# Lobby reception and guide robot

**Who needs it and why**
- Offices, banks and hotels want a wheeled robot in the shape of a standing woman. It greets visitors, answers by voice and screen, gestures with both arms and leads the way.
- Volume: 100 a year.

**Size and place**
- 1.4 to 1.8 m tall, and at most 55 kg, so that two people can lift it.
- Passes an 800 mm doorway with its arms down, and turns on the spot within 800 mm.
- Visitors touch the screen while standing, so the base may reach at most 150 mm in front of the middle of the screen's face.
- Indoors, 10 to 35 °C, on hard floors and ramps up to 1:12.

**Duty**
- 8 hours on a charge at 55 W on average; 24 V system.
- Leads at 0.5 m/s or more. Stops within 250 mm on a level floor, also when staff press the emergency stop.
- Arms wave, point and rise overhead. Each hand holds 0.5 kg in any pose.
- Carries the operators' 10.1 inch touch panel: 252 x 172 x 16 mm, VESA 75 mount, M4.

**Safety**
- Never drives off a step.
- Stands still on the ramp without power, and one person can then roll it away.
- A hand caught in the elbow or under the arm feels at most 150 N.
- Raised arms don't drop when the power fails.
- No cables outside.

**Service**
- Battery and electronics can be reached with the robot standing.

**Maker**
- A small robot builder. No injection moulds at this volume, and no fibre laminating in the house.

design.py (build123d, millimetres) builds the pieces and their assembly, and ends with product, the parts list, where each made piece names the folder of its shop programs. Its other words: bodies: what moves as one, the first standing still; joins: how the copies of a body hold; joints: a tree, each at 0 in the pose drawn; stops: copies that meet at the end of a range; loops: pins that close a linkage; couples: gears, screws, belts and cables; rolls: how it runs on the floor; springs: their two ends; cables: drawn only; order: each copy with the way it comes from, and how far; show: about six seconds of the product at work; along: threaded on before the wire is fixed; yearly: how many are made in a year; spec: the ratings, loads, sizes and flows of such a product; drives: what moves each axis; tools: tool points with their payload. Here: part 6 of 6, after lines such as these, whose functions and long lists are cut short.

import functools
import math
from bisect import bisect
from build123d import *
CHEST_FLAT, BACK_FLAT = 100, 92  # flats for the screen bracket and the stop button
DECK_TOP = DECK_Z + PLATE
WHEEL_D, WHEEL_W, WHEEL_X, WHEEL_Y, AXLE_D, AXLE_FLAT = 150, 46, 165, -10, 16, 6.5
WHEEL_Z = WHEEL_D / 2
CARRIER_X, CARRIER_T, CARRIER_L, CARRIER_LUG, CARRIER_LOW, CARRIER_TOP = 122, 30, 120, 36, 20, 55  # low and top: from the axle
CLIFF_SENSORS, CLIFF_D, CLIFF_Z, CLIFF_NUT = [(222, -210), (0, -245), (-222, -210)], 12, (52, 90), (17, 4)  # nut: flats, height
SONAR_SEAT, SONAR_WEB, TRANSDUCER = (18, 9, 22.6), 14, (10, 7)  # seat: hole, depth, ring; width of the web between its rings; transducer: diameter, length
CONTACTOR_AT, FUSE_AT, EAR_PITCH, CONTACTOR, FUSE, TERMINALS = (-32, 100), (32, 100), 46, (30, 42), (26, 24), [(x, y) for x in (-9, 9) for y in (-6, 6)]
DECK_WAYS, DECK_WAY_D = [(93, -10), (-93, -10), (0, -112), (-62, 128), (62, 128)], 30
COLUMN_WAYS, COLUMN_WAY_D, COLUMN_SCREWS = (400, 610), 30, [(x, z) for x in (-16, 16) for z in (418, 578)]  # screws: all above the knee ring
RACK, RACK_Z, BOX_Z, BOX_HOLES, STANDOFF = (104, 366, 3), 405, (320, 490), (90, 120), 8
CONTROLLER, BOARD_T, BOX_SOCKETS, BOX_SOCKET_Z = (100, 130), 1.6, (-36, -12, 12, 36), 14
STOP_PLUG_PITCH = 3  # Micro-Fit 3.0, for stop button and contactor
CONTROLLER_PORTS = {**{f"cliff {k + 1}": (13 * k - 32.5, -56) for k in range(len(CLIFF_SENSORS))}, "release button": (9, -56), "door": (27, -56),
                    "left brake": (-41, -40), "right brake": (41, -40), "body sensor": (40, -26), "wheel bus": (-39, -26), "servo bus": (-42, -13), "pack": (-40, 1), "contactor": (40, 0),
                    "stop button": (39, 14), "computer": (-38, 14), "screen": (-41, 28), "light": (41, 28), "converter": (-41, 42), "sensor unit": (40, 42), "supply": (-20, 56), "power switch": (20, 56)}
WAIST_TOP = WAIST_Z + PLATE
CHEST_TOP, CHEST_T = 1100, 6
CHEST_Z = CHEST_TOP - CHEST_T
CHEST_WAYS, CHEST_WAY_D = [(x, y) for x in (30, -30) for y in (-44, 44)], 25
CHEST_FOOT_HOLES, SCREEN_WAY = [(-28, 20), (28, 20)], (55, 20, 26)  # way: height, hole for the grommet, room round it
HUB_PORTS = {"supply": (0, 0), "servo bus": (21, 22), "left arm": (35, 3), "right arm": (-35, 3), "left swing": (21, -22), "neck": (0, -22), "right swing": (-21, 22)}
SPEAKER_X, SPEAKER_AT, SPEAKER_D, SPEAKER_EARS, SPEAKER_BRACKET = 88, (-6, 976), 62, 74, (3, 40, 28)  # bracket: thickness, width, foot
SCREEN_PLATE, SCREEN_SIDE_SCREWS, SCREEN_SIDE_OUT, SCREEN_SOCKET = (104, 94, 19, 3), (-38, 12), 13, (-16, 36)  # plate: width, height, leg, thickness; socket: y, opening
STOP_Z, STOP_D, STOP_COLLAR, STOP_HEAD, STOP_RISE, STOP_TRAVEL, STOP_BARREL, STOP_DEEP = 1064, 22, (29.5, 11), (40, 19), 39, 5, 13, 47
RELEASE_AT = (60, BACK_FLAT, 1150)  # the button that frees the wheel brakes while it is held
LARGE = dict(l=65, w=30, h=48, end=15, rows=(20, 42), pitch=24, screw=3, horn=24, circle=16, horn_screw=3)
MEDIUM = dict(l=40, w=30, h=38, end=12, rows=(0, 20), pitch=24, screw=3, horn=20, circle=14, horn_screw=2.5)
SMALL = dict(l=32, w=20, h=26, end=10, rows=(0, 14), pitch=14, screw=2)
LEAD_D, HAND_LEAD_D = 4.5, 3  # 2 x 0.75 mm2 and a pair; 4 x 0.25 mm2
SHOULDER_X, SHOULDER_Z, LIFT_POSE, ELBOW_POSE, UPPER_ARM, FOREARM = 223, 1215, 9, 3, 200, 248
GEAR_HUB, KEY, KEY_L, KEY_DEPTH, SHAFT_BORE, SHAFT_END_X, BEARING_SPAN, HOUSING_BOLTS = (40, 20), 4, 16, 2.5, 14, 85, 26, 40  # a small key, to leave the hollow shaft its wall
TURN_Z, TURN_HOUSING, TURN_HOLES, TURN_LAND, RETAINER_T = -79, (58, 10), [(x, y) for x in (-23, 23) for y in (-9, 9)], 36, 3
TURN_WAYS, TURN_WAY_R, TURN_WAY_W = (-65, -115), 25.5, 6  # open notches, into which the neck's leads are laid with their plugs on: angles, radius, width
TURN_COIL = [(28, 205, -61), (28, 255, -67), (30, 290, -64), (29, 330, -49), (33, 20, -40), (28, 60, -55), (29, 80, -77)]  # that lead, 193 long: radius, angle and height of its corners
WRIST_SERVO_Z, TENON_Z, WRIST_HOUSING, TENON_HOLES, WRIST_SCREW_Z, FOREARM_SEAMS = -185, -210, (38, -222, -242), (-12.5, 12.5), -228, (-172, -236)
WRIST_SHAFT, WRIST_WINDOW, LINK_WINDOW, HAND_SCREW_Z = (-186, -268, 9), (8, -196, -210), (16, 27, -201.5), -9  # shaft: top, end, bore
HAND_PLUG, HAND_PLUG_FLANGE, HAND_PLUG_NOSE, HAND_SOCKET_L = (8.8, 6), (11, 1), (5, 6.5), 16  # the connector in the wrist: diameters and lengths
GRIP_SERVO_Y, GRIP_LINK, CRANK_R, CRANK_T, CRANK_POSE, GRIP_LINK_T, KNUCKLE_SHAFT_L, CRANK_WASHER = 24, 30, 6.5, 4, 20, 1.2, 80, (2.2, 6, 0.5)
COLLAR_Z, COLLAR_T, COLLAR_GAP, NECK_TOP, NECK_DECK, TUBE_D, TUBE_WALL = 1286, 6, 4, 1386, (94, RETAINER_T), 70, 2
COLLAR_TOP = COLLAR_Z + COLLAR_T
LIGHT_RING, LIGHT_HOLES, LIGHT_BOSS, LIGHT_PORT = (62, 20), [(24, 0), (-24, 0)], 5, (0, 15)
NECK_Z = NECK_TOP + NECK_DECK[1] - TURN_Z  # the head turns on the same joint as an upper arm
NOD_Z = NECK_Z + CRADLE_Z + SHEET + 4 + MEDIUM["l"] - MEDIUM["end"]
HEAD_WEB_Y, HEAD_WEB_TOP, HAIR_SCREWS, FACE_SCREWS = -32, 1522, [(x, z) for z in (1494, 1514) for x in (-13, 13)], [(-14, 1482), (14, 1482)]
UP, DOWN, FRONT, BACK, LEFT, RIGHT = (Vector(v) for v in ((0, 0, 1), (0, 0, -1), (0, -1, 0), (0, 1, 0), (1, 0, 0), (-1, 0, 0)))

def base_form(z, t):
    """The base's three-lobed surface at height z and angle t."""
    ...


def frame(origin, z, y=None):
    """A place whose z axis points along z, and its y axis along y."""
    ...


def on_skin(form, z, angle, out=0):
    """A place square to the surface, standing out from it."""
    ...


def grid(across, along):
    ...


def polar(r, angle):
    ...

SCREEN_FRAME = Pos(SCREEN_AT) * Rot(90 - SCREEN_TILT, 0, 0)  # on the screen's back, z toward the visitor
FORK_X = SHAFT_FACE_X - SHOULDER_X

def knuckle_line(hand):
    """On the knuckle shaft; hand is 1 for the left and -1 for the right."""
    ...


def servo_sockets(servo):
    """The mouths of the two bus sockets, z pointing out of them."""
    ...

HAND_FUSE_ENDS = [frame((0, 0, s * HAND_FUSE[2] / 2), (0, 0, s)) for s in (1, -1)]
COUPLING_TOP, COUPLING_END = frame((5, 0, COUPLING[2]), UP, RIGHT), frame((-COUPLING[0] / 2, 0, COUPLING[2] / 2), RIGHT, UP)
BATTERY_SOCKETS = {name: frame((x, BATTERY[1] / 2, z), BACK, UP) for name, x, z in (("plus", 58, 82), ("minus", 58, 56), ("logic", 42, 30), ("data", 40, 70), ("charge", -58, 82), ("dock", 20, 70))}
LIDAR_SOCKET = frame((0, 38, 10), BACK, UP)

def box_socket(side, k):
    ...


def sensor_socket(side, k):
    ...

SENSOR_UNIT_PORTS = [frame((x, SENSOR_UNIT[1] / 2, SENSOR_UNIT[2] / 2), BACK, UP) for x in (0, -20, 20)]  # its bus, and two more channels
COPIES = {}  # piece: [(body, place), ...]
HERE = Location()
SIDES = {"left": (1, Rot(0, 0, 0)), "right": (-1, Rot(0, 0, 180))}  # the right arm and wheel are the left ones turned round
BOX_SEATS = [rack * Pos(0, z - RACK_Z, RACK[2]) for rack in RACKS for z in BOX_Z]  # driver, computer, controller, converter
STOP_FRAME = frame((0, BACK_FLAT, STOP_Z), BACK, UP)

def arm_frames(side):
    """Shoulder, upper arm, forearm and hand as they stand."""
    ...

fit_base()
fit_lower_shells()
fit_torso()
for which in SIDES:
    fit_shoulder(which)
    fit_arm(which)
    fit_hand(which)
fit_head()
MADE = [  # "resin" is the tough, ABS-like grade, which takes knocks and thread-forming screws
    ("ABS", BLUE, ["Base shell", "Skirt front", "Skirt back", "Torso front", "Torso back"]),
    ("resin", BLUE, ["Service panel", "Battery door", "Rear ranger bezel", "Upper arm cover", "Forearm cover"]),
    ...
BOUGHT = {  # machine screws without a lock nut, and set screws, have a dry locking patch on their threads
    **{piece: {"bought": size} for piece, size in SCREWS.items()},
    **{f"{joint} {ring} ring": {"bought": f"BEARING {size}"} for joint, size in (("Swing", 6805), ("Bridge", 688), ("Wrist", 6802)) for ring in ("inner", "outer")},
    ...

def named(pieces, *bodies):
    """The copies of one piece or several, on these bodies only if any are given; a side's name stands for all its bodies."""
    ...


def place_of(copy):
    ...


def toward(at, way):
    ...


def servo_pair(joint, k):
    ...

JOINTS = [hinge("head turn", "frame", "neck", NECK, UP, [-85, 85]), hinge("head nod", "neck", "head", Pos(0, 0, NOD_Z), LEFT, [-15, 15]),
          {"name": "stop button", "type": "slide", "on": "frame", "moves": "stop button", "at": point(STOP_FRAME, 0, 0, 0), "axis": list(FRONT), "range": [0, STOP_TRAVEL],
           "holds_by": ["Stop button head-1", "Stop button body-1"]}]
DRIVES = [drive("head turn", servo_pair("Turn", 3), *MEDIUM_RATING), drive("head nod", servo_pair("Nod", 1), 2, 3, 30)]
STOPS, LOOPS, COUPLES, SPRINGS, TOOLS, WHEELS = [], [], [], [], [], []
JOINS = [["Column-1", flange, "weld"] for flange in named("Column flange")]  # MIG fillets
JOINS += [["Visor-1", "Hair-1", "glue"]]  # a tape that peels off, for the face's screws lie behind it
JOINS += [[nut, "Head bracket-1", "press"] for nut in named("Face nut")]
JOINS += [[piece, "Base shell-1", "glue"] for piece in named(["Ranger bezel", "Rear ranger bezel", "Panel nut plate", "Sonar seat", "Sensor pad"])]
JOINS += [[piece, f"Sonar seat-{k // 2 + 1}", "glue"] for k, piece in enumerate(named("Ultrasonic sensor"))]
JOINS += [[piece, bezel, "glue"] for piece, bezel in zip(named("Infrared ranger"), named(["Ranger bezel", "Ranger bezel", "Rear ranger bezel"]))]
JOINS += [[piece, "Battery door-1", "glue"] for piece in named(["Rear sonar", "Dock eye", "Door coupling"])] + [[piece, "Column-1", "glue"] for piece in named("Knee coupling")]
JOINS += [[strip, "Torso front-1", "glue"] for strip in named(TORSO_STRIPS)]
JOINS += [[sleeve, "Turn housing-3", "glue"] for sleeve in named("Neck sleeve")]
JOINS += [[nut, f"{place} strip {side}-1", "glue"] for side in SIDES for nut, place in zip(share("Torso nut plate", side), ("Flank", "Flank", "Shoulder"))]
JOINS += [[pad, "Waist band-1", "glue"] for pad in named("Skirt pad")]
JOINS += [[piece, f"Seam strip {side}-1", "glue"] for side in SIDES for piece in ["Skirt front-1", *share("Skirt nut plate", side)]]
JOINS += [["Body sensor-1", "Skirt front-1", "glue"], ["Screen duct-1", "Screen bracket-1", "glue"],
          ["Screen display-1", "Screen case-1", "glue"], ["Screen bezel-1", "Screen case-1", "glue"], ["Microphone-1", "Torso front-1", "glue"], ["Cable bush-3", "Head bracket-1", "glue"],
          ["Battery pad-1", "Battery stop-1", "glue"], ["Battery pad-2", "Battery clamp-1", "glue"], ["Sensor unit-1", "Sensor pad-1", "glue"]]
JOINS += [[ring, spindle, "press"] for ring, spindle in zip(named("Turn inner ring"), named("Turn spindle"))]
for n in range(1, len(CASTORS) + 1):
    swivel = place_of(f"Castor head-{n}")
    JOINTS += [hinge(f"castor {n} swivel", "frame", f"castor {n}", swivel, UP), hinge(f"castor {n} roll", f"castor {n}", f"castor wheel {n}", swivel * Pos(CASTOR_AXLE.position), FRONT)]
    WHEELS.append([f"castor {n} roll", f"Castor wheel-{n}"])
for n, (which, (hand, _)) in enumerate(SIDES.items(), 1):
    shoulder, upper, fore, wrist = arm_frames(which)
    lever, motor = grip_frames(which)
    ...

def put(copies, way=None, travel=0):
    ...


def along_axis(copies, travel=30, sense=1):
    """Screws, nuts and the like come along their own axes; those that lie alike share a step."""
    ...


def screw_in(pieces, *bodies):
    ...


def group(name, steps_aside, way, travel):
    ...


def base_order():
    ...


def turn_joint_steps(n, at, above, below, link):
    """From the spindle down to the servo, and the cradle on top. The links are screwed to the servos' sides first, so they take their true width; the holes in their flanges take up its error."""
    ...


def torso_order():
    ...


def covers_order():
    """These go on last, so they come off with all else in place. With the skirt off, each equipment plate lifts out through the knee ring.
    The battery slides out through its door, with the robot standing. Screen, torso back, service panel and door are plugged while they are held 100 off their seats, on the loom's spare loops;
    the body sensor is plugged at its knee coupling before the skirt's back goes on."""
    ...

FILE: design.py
def arm_order(n, side):
    hand, (shoulder, upper, fore, wrist) = SIDES[side][0], arm_frames(side)
    arm, knuckle, down = f"{side} upper arm", f"{side} knuckle", toward(fore, DOWN)
    line = wrist * knuckle_line(hand)
    order = turn_joint_steps(n, upper, knuckle, arm, "Upper arm link") + put(f"Hand fuse-{n}", toward(upper, LEFT), 20)
    order += put(servo_pair("Lift", n), toward(upper, UP), 30) + screw_in("Cradle side screw", knuckle) + put(f"Shoulder knuckle-{n}", toward(upper, UP), 110) + screw_in("Knuckle screw", side)
    order += put(f"Upper arm cover-{n}", toward(upper, DOWN), 150) + screw_in("Upper cover screw", side) + put(f"Elbow barrel-{n}", toward(upper, DOWN), 40) + screw_in("Barrel screw", side)
    order += group(f"{side} elbow fork", put(f"Elbow fork-{n}") + put(f"Link block-{n}", down, 20) + screw_in(["Block screw", "Elbow bush"], side), down, 60) + screw_in("Elbow horn screw", side)
    order += put(f"Elbow cover-{n}", down, 100) + screw_in("Elbow cover screw", side)
    wrist_unit = put(f"Wrist housing-{n}") + put([f"Wrist outer ring-{n}", f"Wrist inner ring-{n}"], down, 15) + put(f"Wrist circlip-{n}", down, 10)
    wrist_unit += group(f"{side} wrist shaft", put(f"Wrist shaft-{n}") + along_axis([f"Wrist stop pin-{n}"], 10), toward(fore, UP), 70)
    wrist_unit += put(f"Hand socket-{n}", down, 25) + put(servo_pair("Wrist", n), toward(fore, UP), 15) + screw_in("Wrist set screw", side)
    wrist_unit += along_axis(named("Forearm link", side), 20) + screw_in(["Tenon screw", "Wrist servo screw"], side)
    order += group(f"{side} wrist", wrist_unit, down, 30) + screw_in("Forearm top screw", side) + put(f"Forearm cover-{n}", down, 230) + screw_in(["Forearm cover screw", "Forearm side screw"], side)
    cranks, pins, sets, little = named("Grip crank", side), named("Crank pin", side), named("Crank set screw", side), toward(line, BACK * hand)
    linkage = put(servo_pair("Grip", n)) + put(cranks[0], little, 15) + screw_in("Crank washer", side) + screw_in("Crank screw", side) + put(f"Grip link-{n}", little, 15) + put(pins[0], little, 15)
    linkage += along_axis(sets[:1], 10) + put(cranks[1], toward(line, FRONT * hand), 15) + put(pins[1], little, 15)
    palm = put(f"Palm {side}-1") + put(f"Hand plug-{n}", toward(fore, UP), 35)  # its lead reaches out of the pocket, where the servo is plugged
    palm += group(f"{side} grip drive", linkage, toward(line, DOWN), 70) + screw_in("Grip servo screw", side)
    palm += [step for finger in named("Finger", side) for step in put(finger, toward(line, DOWN), 30)] + put(f"Knuckle shaft-{n}", little, 90) + along_axis(sets[1:], 10)
    palm += along_axis(named("Finger pin", side), 20) + along_axis([f"Thumb-{n}"], 25, -1)
    order += group(f"{side} hand", palm, down, 30) + screw_in("Hand screw", side)
    hood = put(f"Shoulder hood-{n}", LEFT * hand, 30) + put(f"Shoulder fork-{n}", LEFT * hand, 90) + screw_in(["Shoulder fork screw", "Cable bush"], side)
    return hood + group(f"{side} arm", order, toward(shoulder, (0.8, 0, -0.6)), 90) + screw_in("Lift horn screw", side) + screw_in("Shoulder cap", side) + screw_in("Cap screw", side)


def head_order():
    order = group("head bracket", put("Head bracket-1") + put(["Cable bush-3", *named("Face nut")], BACK, 12), FRONT, 60) + screw_in("Nod horn screw") + put("Hair-1", UP, 140) + screw_in("Hair screw")
    order += group("face", put("Face-1") + screw_in("Camera") + screw_in("Camera screw"), FRONT, 90) + screw_in("Face screw")
    return order + put("Visor-1", FRONT, 70)


# ================================================================ cables
def cable(d, finish, *legs):
    """Each leg is a body, a place and corners in that place; the corners are rounded to six diameters where there is room."""
    bodies, corners = zip(*[(body, (at * Pos(*p)).position) for body, at, points in legs for p in points])
    runs = [b - a for a, b in zip(corners, corners[1:])]
    ways = [run.normalized() for run in runs]
    turns = [0, *[math.tan(math.radians(u.get_angle(v)) / 2) for u, v in zip(ways, ways[1:])], 0]
    room = [0.97 * run.length / (a + b + 1e-6) for run, a, b in zip(runs, turns, turns[1:])]
    through = [(bodies[0], corners[0], ways[0])]
    for k in range(1, len(runs)):
        reach = turns[k] * min(6 * d, room[k - 1], room[k])
        through += [(bodies[k], corners[k] - ways[k - 1] * reach, ways[k - 1]), (bodies[k], corners[k] + ways[k] * reach, ways[k])] if reach > 0.5 else [(bodies[k], corners[k], ways[k])]
    through.append((bodies[-1], corners[-1], ways[-1]))
    return {"d": d, "finish": finish, "through": [[body, [round(v, 2) for v in p], [round(v, 4) for v in way]] for body, p, way in through]}


def via(*points):
    return "frame", HERE, points


def out_of(at, straight, body="frame", sunk=0):
    return body, at, [(0, 0, -sunk), (0, 0, straight)]


def into(at, straight, body="frame", sunk=0):
    return body, at, [(0, 0, straight), (0, 0, -sunk)]


def tail(copy, depth):
    """The back of a sensor or switch, z pointing away from it."""
    return place_of(copy) * frame((0, 0, -depth), DOWN)


def controller_port(name):
    return place_of("Controller board-1") * Pos(*CONTROLLER_PORTS[name], BOARD_T)


def hub_port(name):
    return place_of("Servo hub board-1") * Pos(*HUB_PORTS[name], BOARD_T)


def servo_port(copy, servo, k):
    return place_of(copy) * servo_sockets(servo)[k]


def to_screen(k, behind=-62):
    """Through the chest into the panel's back; k is the cable's place in the bundle."""
    x, y = polar(5 * bool(k), 90 + 360 / 7 * k)
    z = CHEST_TOP + SCREEN_WAY[0] + y
    return via((x, behind, z), (x, -CHEST_FLAT - 3, z)), ("frame", SCREEN_FRAME, [(x, SCREEN_SOCKET[0] + y, 2.5)])


def up_column(out, x, y, z):
    """In at the column's side and up through the waist."""
    return via((out, y, z), (x, y, z), (x, y, WAIST_TOP + 80))


def through_chest(k, x, y, high):
    """Up through one of the chest plate's ways, off its middle by x and y."""
    return via(*[(CHEST_WAYS[k][0] + x, CHEST_WAYS[k][1] + y, z) for z in (CHEST_Z - 60, CHEST_TOP + high)])


def on_wall(*spots):
    """Along the inside of the base shell: height, angle, and how far under its skin."""
    return via(*[tuple(on_skin(base_form, z, a, -deep).position) for z, a, deep in spots])


def through_deck(k, x, y, low, high):
    """Up through one of the deck's ways, off its middle by x and y."""
    return via(*[(DECK_WAYS[k][0] + x, DECK_WAYS[k][1] + y, z) for z in (low, high)])


RED, BLACK_LEAD, GREY, YELLOW = "red plastic", "black rubber", "grey plastic", "yellow plastic"
POWER_D, SENSOR_D, WIRE_D = 5.5, 2.5, 1.8  # a single core of 6 mm2; three of 0.14 mm2; one of 0.5 mm2
PACK = {name: place_of("Battery-1") * at for name, at in BATTERY_SOCKETS.items()}


def base_cables():
    fuse, contactor = ([place_of(copy) * Pos(x, y, size[1]) for x, y in TERMINALS] for copy, size in (("Main fuse-1", FUSE), ("Contactor-1", CONTACTOR)))
    driver, computer, _, converter = (lambda side, k, seat=seat: seat * box_socket(side, k) for seat in BOX_SEATS)
    cables = [
        cable(POWER_D, RED, out_of(PACK["plus"], 20, sunk=3), through_deck(4, 3, -6, 190, 228), via((76, 108, 264)), into(fuse[3], 42, sunk=2)),
        cable(POWER_D, RED, out_of(fuse[0], 42, sunk=2), into(contactor[3], 24, sunk=2)),
        cable(POWER_D, RED, out_of(contactor[0], 24, sunk=2), via((-62, 66, 280), (-84, 20, 300)), into(driver(-1, 1), 34, sunk=3)),
        cable(POWER_D, BLACK_LEAD, out_of(PACK["minus"], 31, sunk=3), through_deck(4, 4, 4, 180, 232), via((100, 80, 250), (100, 0, 296)), into(driver(1, 1), 44, sunk=3)),
        cable(POWER_D, RED, out_of(driver(-1, 3), 30, sunk=3), via((-82, 0, 410)), into(converter(1, 0), 32, sunk=3)),
        cable(POWER_D, BLACK_LEAD, out_of(driver(1, 3), 30, sunk=3), via((82, 0, 410)), into(converter(-1, 0), 32, sunk=3)),
        cable(4.5, BLACK_LEAD, out_of(PACK["logic"], 24, sunk=3), through_deck(4, -6, -1, 186, 225), via((48, 124, 258), (34, 114, 296)), into(controller_port("supply"), 42)),
        cable(3, GREY, out_of(PACK["data"], 36, sunk=3), through_deck(4, -3, 7, 184, 228), via((60, 126, 256), (54, 110, 300)), into(controller_port("pack"), 40)),
        cable(3, YELLOW, out_of(controller_port("contactor") * Pos(-STOP_PLUG_PITCH / 2, 0, 0), 30), into(contactor[2], 45, sunk=2)),
        cable(WIRE_D, RED, out_of(controller_port("contactor") * Pos(STOP_PLUG_PITCH, 0, 0), 50), into(contactor[1], 45, sunk=2)),
        cable(3, GREY, out_of(tail("Power switch-1", 26), 24, sunk=2), via((12, 100, 350), (-16, 100, 350), (-16, 114, 282), (-46, 110, 282), (-40, 92, 372)), into(controller_port("power switch"), 30)),
        cable(4, GREY, out_of(tail("Charge socket-1", 26), 16, sunk=2), through_deck(3, 4, -4, 232, 176), via((-20, 150, 180), (-20, 184, 166), (-54, 184, 156)), into(PACK["charge"], 22, sunk=3)),
        cable(4, GREY, out_of(controller_port("wheel bus"), 16), via((68, 56, 300)), into(driver(1, 2), 18, sunk=3)),
        cable(4, GREY, out_of(controller_port("computer"), 16), via((70, 56, 344), (72, 16, 440)), into(computer(1, 1), 22, sunk=3)),
        cable(3, YELLOW, out_of(controller_port("converter"), 22), via((60, 62, 390), (66, 60, 450)), into(converter(-1, 1), 18, sunk=3)),
        cable(4, BLACK_LEAD, out_of(place_of("Lidar-1") * LIDAR_SOCKET, 40, sunk=3), via((0, -112, 240), (30, -80, 330), (66, -60, 400)), into(computer(1, 0), 18, sunk=3))]
    for n, (side, (hand, _)) in enumerate(SIDES.items(), 1):  # each wheel's leads hang in a bow, which follows its springing
        leads = lambda dy: [(f"{side} carrier", HERE, [(hand * x, WHEEL_Y + dy, WHEEL_Z) for x in (CARRIER_X - CARRIER_T / 2, 88)]),
                            via((hand * 88, 20 + dy, 134), (hand * 91, WHEEL_Y + dy, 178), (hand * 91, WHEEL_Y + dy, 236))]
        cables += [cable(POWER_D, BLACK_LEAD, *leads(-3), into(driver(hand, 0), 36, sunk=3)),
                   cable(3, YELLOW, *leads(4), via((hand * 64, 54, 270)), into(controller_port(f"{side} brake"), 14))]
    low, high = COLUMN_WAYS
    cables += [
        cable(POWER_D, RED, out_of(converter(1, 3), 32, sunk=3), up_column(-82, -4, 0, high), through_chest(2, -4, 0, 50), into(hub_port("supply") * Pos(3.6, 0, 0), 42)),
        cable(POWER_D, BLACK_LEAD, out_of(converter(-1, 3), 32, sunk=3), up_column(82, 4, 0, high), through_chest(3, -3, 2, 50), into(hub_port("supply") * Pos(-3.6, 0, 0), 42)),
        cable(4, GREY, out_of(controller_port("servo bus"), 26), via((62, 68, 366)), up_column(62, 11, 7, low - 4), through_chest(1, -3, 2, 40), into(hub_port("servo bus"), 30)),
        cable(3, YELLOW, out_of(controller_port("release button"), 34), via((40, 80, 340), (58, 60, 384), (58, 20, 405)), up_column(50, 3, 7, low + 5), through_chest(1, 4, 2, 110),
              via((RELEASE_AT[0], 30, CHEST_TOP + 110)), into(tail("Release button-1", 26), 30, sunk=2)),
        cable(3, RED, out_of(controller_port("screen"), 15), via((55, 50, 366)), up_column(52, 3, -7, low + 4), through_chest(0, -4, -4, 26), *to_screen(4)),
        cable(4, "blue plastic", out_of(computer(1, 3), 20, sunk=3), up_column(66, 11, -7, high), through_chest(0, -4, 3, 22), *to_screen(0, -50)),
        cable(3, BLACK_LEAD, out_of(controller_port("light"), 12), via((-56, 50, 364), (-58, 16, 410)), up_column(-56, -11, -7, low + 4), through_chest(3, 5, -2, 90),
              via((0, -4, COLLAR_Z - 40), (0, -4, COLLAR_TOP + 26)), into(place_of("Light ring board-1") * Pos(*LIGHT_PORT, BOARD_T), 19.4))]
    for k, (x, y) in enumerate(grid(10, 28)):  # a wire to each terminal of the stop button; those to the upper two pass behind the blocks
        end = [(x, -60, 8 - STOP_DEEP)] if y < 0 else [(x, -60, -8 - STOP_DEEP), (x, 27, -8 - STOP_DEEP), (x, 27, 8 - STOP_DEEP)]
        cables.append(cable(WIRE_D, YELLOW, out_of(controller_port("stop button") * Pos(STOP_PLUG_PITCH * (k - 1.5), 0, 0), 20 - 2 * k), via((-66 + 2 * k, 58 - 2 * k, 350)),
                            up_column(-64 + 2 * k, -9 - 3 * (k // 2), 5.5 + 2.5 * (k % 2), low - 2 - 3 * (k // 2)), ("frame", STOP_FRAME, [*end, (x, y, 8 - STOP_DEEP)])))
    return cables


def sensor_cables():
    unit_at = place_of("Sensor unit-1")
    lead = lambda copy, depth, *legs: cable(SENSOR_D, BLACK_LEAD, out_of(tail(copy, depth), 18), *legs)
    knee, door = [place_of(copy) for copy in named("Knee coupling")], place_of("Door coupling-1")
    cables = [cable(3, GREY, out_of(unit_at * SENSOR_UNIT_PORTS[0], 20, sunk=2), via((-50, -76, 362), (-60, -56, 410)), into(knee[0] * COUPLING_TOP, 36, sunk=2)),
              cable(3, GREY, out_of(knee[0] * COUPLING_END, 14, sunk=2), via((-46, -22, 400), (-66, 0, 362), (-70, 58, 374)), into(controller_port("sensor unit"), 24)),
              lead("Body sensor-1", 12, via((-64, -72, 436), (-98, -20, 452)), into(knee[1] * COUPLING_TOP, 50, sunk=2)),
              cable(SENSOR_D, BLACK_LEAD, out_of(knee[1] * COUPLING_END, 14, sunk=2), via((-66, 22, 414), (-72, 50, 376), (-62, 62, 294)), into(controller_port("body sensor"), 20)),
              lead("Infrared ranger-3", 14, on_wall(*[(368, a, 7) for a in range(65, -56, -20)], (330, -70, 10)), into(unit_at * SENSOR_UNIT_PORTS[1], 20, sunk=2))]
    for hand, sonars, ranger in ((1, (2, 3, 4), 2), (-1, (1, 5, 6), 1)):  # the shell's own sensors, along its wall
        wall = lambda *spots: on_wall(*[(z, hand * off - 90, deep) for z, off, deep in spots])
        runs = [wall((196, 12, 15), (232, 20, 11)), wall((186, 50, 11), (226, 44, 9)), wall((190, 56, 11), (236, 50, 9)), wall((352, 14, 30), (318, 24, 14))]
        for k, (copy, run) in enumerate(zip([*[f"Ultrasonic sensor-{n}" for n in sonars], f"Infrared ranger-{ranger}"], runs)):
            cables.append(lead(copy, TRANSDUCER[1] if "sonic" in copy else 14, run, into(unit_at * sensor_socket(-hand, k), 14, sunk=2)))
    for n, (hand, lane, first) in enumerate(((1, 1, [(60, -140)]), (1, 0, [(48, -222), (48, -150)]), (-1, 0, [(-60, -140)])), 1):  # these stay under the lidar's plane until they are behind it
        z = DECK_TOP + 15 + 4 * lane
        cables.append(cable(SENSOR_D, BLACK_LEAD, out_of(Pos(*CLIFF_SENSORS[n - 1], CLIFF_Z[1]), 10), via(*[(x, y, CLIFF_Z[1] + 10) for x, y in first]),
                            through_deck(2, hand * 7, 3 - 5 * lane, 170, z), via((hand * 61, -62, z), (hand * 61, 62, z)), into(controller_port(f"cliff {n}"), 20)))
    for copy, x in (("Rear sonar-1", 3), ("Dock eye-1", 0), ("Rear sonar-2", -3)):  # the door's own leads
        cables.append(lead(copy, 14, into(door * COUPLING_END * Pos(x, 2, 0), 20, sunk=2)))
    for copy, x in zip(named("Dock contact"), (3, -3)):
        cables.append(cable(3, RED if x > 0 else BLACK_LEAD, out_of(tail(copy, 16), 16), into(door * COUPLING_END * Pos(x, -2, 0), 10, sunk=2)))
    cables += [cable(4, BLACK_LEAD, out_of(door * COUPLING_TOP * Pos(3, 0, 0), 24, sunk=2), via((-6, 186, 90), (-50, 186, 90), (-66, 134, 100)), through_deck(3, -4, 5, 170, 226), via((-62, 70, 230)),
                     into(controller_port("door"), 26)),
               cable(5, RED, out_of(door * COUPLING_TOP * Pos(-3, 0, 0), 24, sunk=2), via((52, 206, 130), (52, 196, 88), (14, 160, 88)), into(PACK["dock"], 44, sunk=3))]
    return cables


def torso_cables():
    cables = [cable(3, BLACK_LEAD, out_of(tail("Microphone-1", 14), 14), via((0, -52, 1200)), *to_screen(7))]
    for n, (side, (hand, turn)) in enumerate(SIDES.items(), 1):
        x, y = CHEST_WAYS[0]
        speaker = place_of(f"Loudspeaker-{n}") * frame((-hand * SPEAKER_D / 2, 0, 10), (-hand, 0, 0))
        cables += [cable(3, BLACK_LEAD, out_of(speaker, 18), via((hand * (x + 4), y - 5, 1040), (hand * (x + 4), y - 5, CHEST_TOP + 24)), *to_screen(5 if hand > 0 else 2)),
                   cable(WIRE_D, BLACK_LEAD, out_of(tail(f"Aerial-{n}", 12), 50), via((hand * 12, -54, 1190)), *to_screen(6 if hand > 0 else 1)),
                   cable(LEAD_D, BLACK_LEAD, out_of(servo_port(f"Swing servo case-{n}", LARGE, 1), 9, sunk=2), ("frame", turn, [(128, -57, 1118), (84, -54, 1120), (56, -34, 1142)]),
                         into(hub_port(f"{side} swing"), 32))]
    return cables


def arm_cables(n, side):
    """One bus, from servo to servo. At the arm's turn it lies three quarters round the spindle, with a wave along the cuff's wall that flattens as the arm winds it on.
    At the wrist it hangs in a bight beside the servo, which straightens at the ends of the range. The bight in the forearm has 55 to spare, of which the elbow's drum takes 44."""
    hand, (shoulder, upper, fore, wrist) = SIDES[side][0], arm_frames(side)
    swing, knuckle, arm, forearm, palm = (f"{side} {body}" for body in ("shoulder", "knuckle", "upper arm", "forearm", "hand"))
    lift, turn, elbow, twist = ((lambda k, copy=copy, servo=servo: servo_port(f"{copy} servo case-{n}", servo, k)) for copy, servo in (("Lift", LARGE), ("Turn", MEDIUM), ("Elbow", LARGE), ("Wrist", SMALL)))
    fuse, coil = [place_of(f"Hand fuse-{n}") * at for at in HAND_FUSE_ENDS], [(*polar(r, angle), z) for r, angle, z in TURN_COIL]
    handed = lambda *points: [(x, hand * y, z) for x, y, z in points]
    line, back = wrist * knuckle_line(hand), GRIP_SERVO_Y - SMALL["h"]
    return [
        cable(LEAD_D, BLACK_LEAD, out_of(hub_port(f"{side} arm"), SHOULDER_Z - CHEST_TOP - STANDOFF - BOARD_T), ("frame", shoulder, [(SHAFT_END_X - SHOULDER_X, 1, 0)]),
              (swing, shoulder, [(FORK_X, 0, 0), (-44, 0, 0), (-33, 0, 9)]), into(lift(0), 24, knuckle, 2)),
        cable(LEAD_D, BLACK_LEAD, out_of(lift(1), 9, knuckle, 2), (knuckle, upper, handed(*coil[:2])), (arm, upper, handed(*coil[2:])), into(turn(1), 8, arm, 2)),
        cable(LEAD_D, BLACK_LEAD, out_of(turn(0), 8, arm, 2), (arm, upper, handed((9, 25, -132), (20.3, 18, -141))), into(elbow(1), 5, arm, 2)),
        cable(HAND_LEAD_D, BLACK_LEAD, out_of(elbow(0), 1, arm, 2), into(fuse[0], 1, arm, 2)),
        cable(HAND_LEAD_D, BLACK_LEAD, out_of(fuse[1], 15.8, arm, 2), (forearm, fore, [(0, 0, -25), (0, 0, -79), (0, -25, -79), (0, -25, -103), (0, 24, -103), (0, 24, -135)]),
              into(twist(0), 10, forearm, 2)),
        cable(HAND_LEAD_D, BLACK_LEAD, out_of(twist(1), 12, forearm, 2), (forearm, fore, [(0, -14, WRIST_SERVO_Z + SMALL["h"] + 12), (0, -14, -162), (0, -23, -178), (0, -23, -199)]),
              (palm, fore, [(0, 0, -201), (0, 0, WRIST_SHAFT[1] + HAND_SOCKET_L)])),
        cable(HAND_LEAD_D, BLACK_LEAD, out_of(tail(f"Hand plug-{n}", HAND_PLUG[1]), 12, palm),
              (palm, line, handed((-3, -16, 57), (0, -36.5, 13), (0, back - 8, 13), (0, back - 8, GRIP_LINK + 15), (0, back + 2, GRIP_LINK + 15))))]


def head_cables():
    (x, y), top = polar(TURN_WAY_R, TURN_WAYS[0]), NECK_Z + TURN_Z + TURN_HOUSING[1]
    loop = lambda side, z: [(side * x, y, top + z + k) for k, (x, y) in enumerate((polar(40, -25), polar(41, 20), polar(38, 65)))]
    neck, nod = (lambda k: servo_port("Turn servo case-3", MEDIUM, k)), servo_port("Nod servo case-1", MEDIUM, 1)
    return [
        cable(LEAD_D, BLACK_LEAD, out_of(hub_port("neck"), 90), via((3, -6, COLLAR_Z - 30), (3, -6, COLLAR_TOP + 16)), into(neck(0), 22, sunk=2)),
        cable(LEAD_D, BLACK_LEAD, out_of(neck(1), 4, sunk=2), via((x, y, NECK_TOP - 2), (x, y, top + 15), *loop(1, 15)[:2]),
              ("neck", HERE, [loop(1, 15)[2], (0, 36, top + 33), (18, 24, NOD_Z + 18)]), into(nod, 16, "neck", 2)),
        cable(3, GREY, out_of(place_of("Camera-1") * Pos(0, 0, BOARD_T), 18, "head"), ("head", HERE, [(0, -50, NOD_Z + 22), (0, HEAD_WEB_Y + 10, NOD_Z + 22)]),
              ("neck", HERE, [(0, 0, NOD_Z + 30), (-6, 34, NOD_Z + 24), (-6, 36, top + 33), loop(-1, 15)[2]]),
              via(*loop(-1, 15)[1::-1], (-x, y, top + 15), (-x, y, NECK_TOP - 8), (-9, -24, 1335), (-4, -5, COLLAR_TOP + 14), (-4, -5, COLLAR_Z - 30), (-6, -46, 1190)), *to_screen(3))]


# Supply: battery 25.6 V 20 Ah, 40 A through the main fuse, in single cores of 6 mm2. Socket and dock contacts charge it at 5 A through the pack's own charge port, which is fused and blocked
#     by a diode, so they are dead to the touch; the dock's own contacts are sprung. The pack tells its charge, current and heat over the wheel bus.
# 24 V drives, 40 A, behind the contactor: wheel driver, 2 x 15 A, one 5.5 mm cable (three phases, Hall sensors, encoder) to each hub motor; and the servo converter.
# 12 V servos, 40 A, from the converter to the servo hub in two cores of 6 mm2: a fused RS-485 bus each for the swing servos (5 A), the neck (turn, nod; 5 A) and the arms (lift, turn, elbow; 7 A),
#     in cores of 0.75 mm2 with 8.5 A plugs. Wrist and grip hang on the arm's bus behind the hand fuse, 2 A. Each servo has its driver and absolute encoder inside.
#     None has a brake: without the 12 V, the hub's relay puts 1.5 ohm behind a 2 A fuse across them, the motors feed that through their bridges' diodes, and a raised arm sinks slowly.
#     The controller lifts that relay before it enables the converter and drops it afterwards, so the contact never breaks the supply. It reads the contact by a third wire beside the servo bus,
#     and takes the enable away again if the contact has stuck or the fuse has blown.
# 24 V logic, 3 A, from the pack's second, fused outlet through the controller's fuse and the power switch: computer (which feeds the lidar by USB, and talks RS-232 to the controller),
#     screen (camera, microphone, loudspeakers, aerials), the coils of contactor and hub relay, and the two wheel brakes, 0.25 A each, which hold whenever they have no current.
#     While it is held, the release button feeds the brakes from ahead of the power switch and past stop button and processor, so a stopped or switched-off robot rolls freely.
#     The controller shuts down with a tenth of the charge left for that.
# 5 V, 3 A, from the controller's converter: three cliff sensors, two rear sonars and dock eye (by the door coupling), light ring, and by the knee couplings the body sensor and the sensor unit,
#     which serves the shell's six ultrasonic sensors and three rangers. 3.3 V for its processor, inertial sensor and serial ports.
#     It drives at 0.6 m/s at most, down a ramp at 0.35, backward at 0.2, and only onto floor that the rangers have seen: a long reading or none is a drop, a short one a foot. The cliff sensors guard its turns on the spot.
# The stop button has two loops. One feeds the contactor's coil and the 47 ohm that charge the drives before it closes; the other feeds the brakes and the enable inputs of driver and converter.
#     Either stops wheels and servos, while computer and screen stay on. The controller reads both loops and the drives' voltage, and doesn't start again if a loop is bridged or the contactor welded.
# Ties hold the cables to the shell, posts, rods and links near each plug; they are left off
CABLES = base_cables() + sensor_cables() + torso_cables() + arm_cables(1, "left") + arm_cables(2, "right") + head_cables()
BODIES = list(dict.fromkeys(body for copies in COPIES.values() for body, _ in copies))
product = {
    "name": "Lobby reception and guide robot",
    "yearly": 100,
    "pieces": {**{piece: {"folder": piece.lower().replace(" ", "_"), "material": material, "finish": finish} for material, finish, pieces in MADE for piece in pieces}, **BOUGHT},
    "bodies": {body: [f"{piece}-{k}" for piece, copies in COPIES.items() for k, (on, _) in enumerate(copies, 1) if on == body] for body in BODIES},
    "joins": JOINS,
    "joints": JOINTS,
    "stops": STOPS,
    "loops": LOOPS,
    "couples": COUPLES,
    "springs": SPRINGS,
    "drives": DRIVES,
    "tools": TOOLS,
    "cables": CABLES,
    "rolls": {"along": list(FRONT), "wheels": WHEELS},
    "order": base_order() + torso_order() + arm_order(1, "left") + arm_order(2, "right") + head_order() + covers_order(),
    "show": [
        {"move": {"roll": 300, "head turn": 25}, "seconds": 1.1},
        {"move": {"head nod": 12, "head turn": 0, "right swing": 45, "right lift": 20, "right arm turn": 90, "right elbow": 95, "right wrist": -70, "right grip": 40}, "seconds": 1.6},
        {"move": {"head nod": -5, "right swing": 65, "right arm turn": 120, "right grip": -10}, "seconds": 0.6},
        {"move": {"right swing": 80, "right arm turn": 90}, "seconds": 0.5},
        {"move": {"head turn": 50, "head nod": 0, "right swing": 30, "right lift": 0, "right arm turn": 0, "right elbow": 0, "right wrist": 0, "right grip": 0,
                  "left swing": 30, "left lift": 45, "left arm turn": 90, "left elbow": 50, "left wrist": 70, "left grip": 20}, "seconds": 1.6},
        {"move": {"roll": 0, "head turn": 0, "right swing": 0, "left swing": 0, "left lift": 0, "left arm turn": 0, "left elbow": 0, "left wrist": 0, "left grip": 0}, "seconds": 1.5}],
    "spec": {"grams": 45000, "size": [None, None, 1600], "volts": 24, "watts": 55, "run_hours": 8, "mates": [["Screen plate-1", "VESA 75"]]},
}
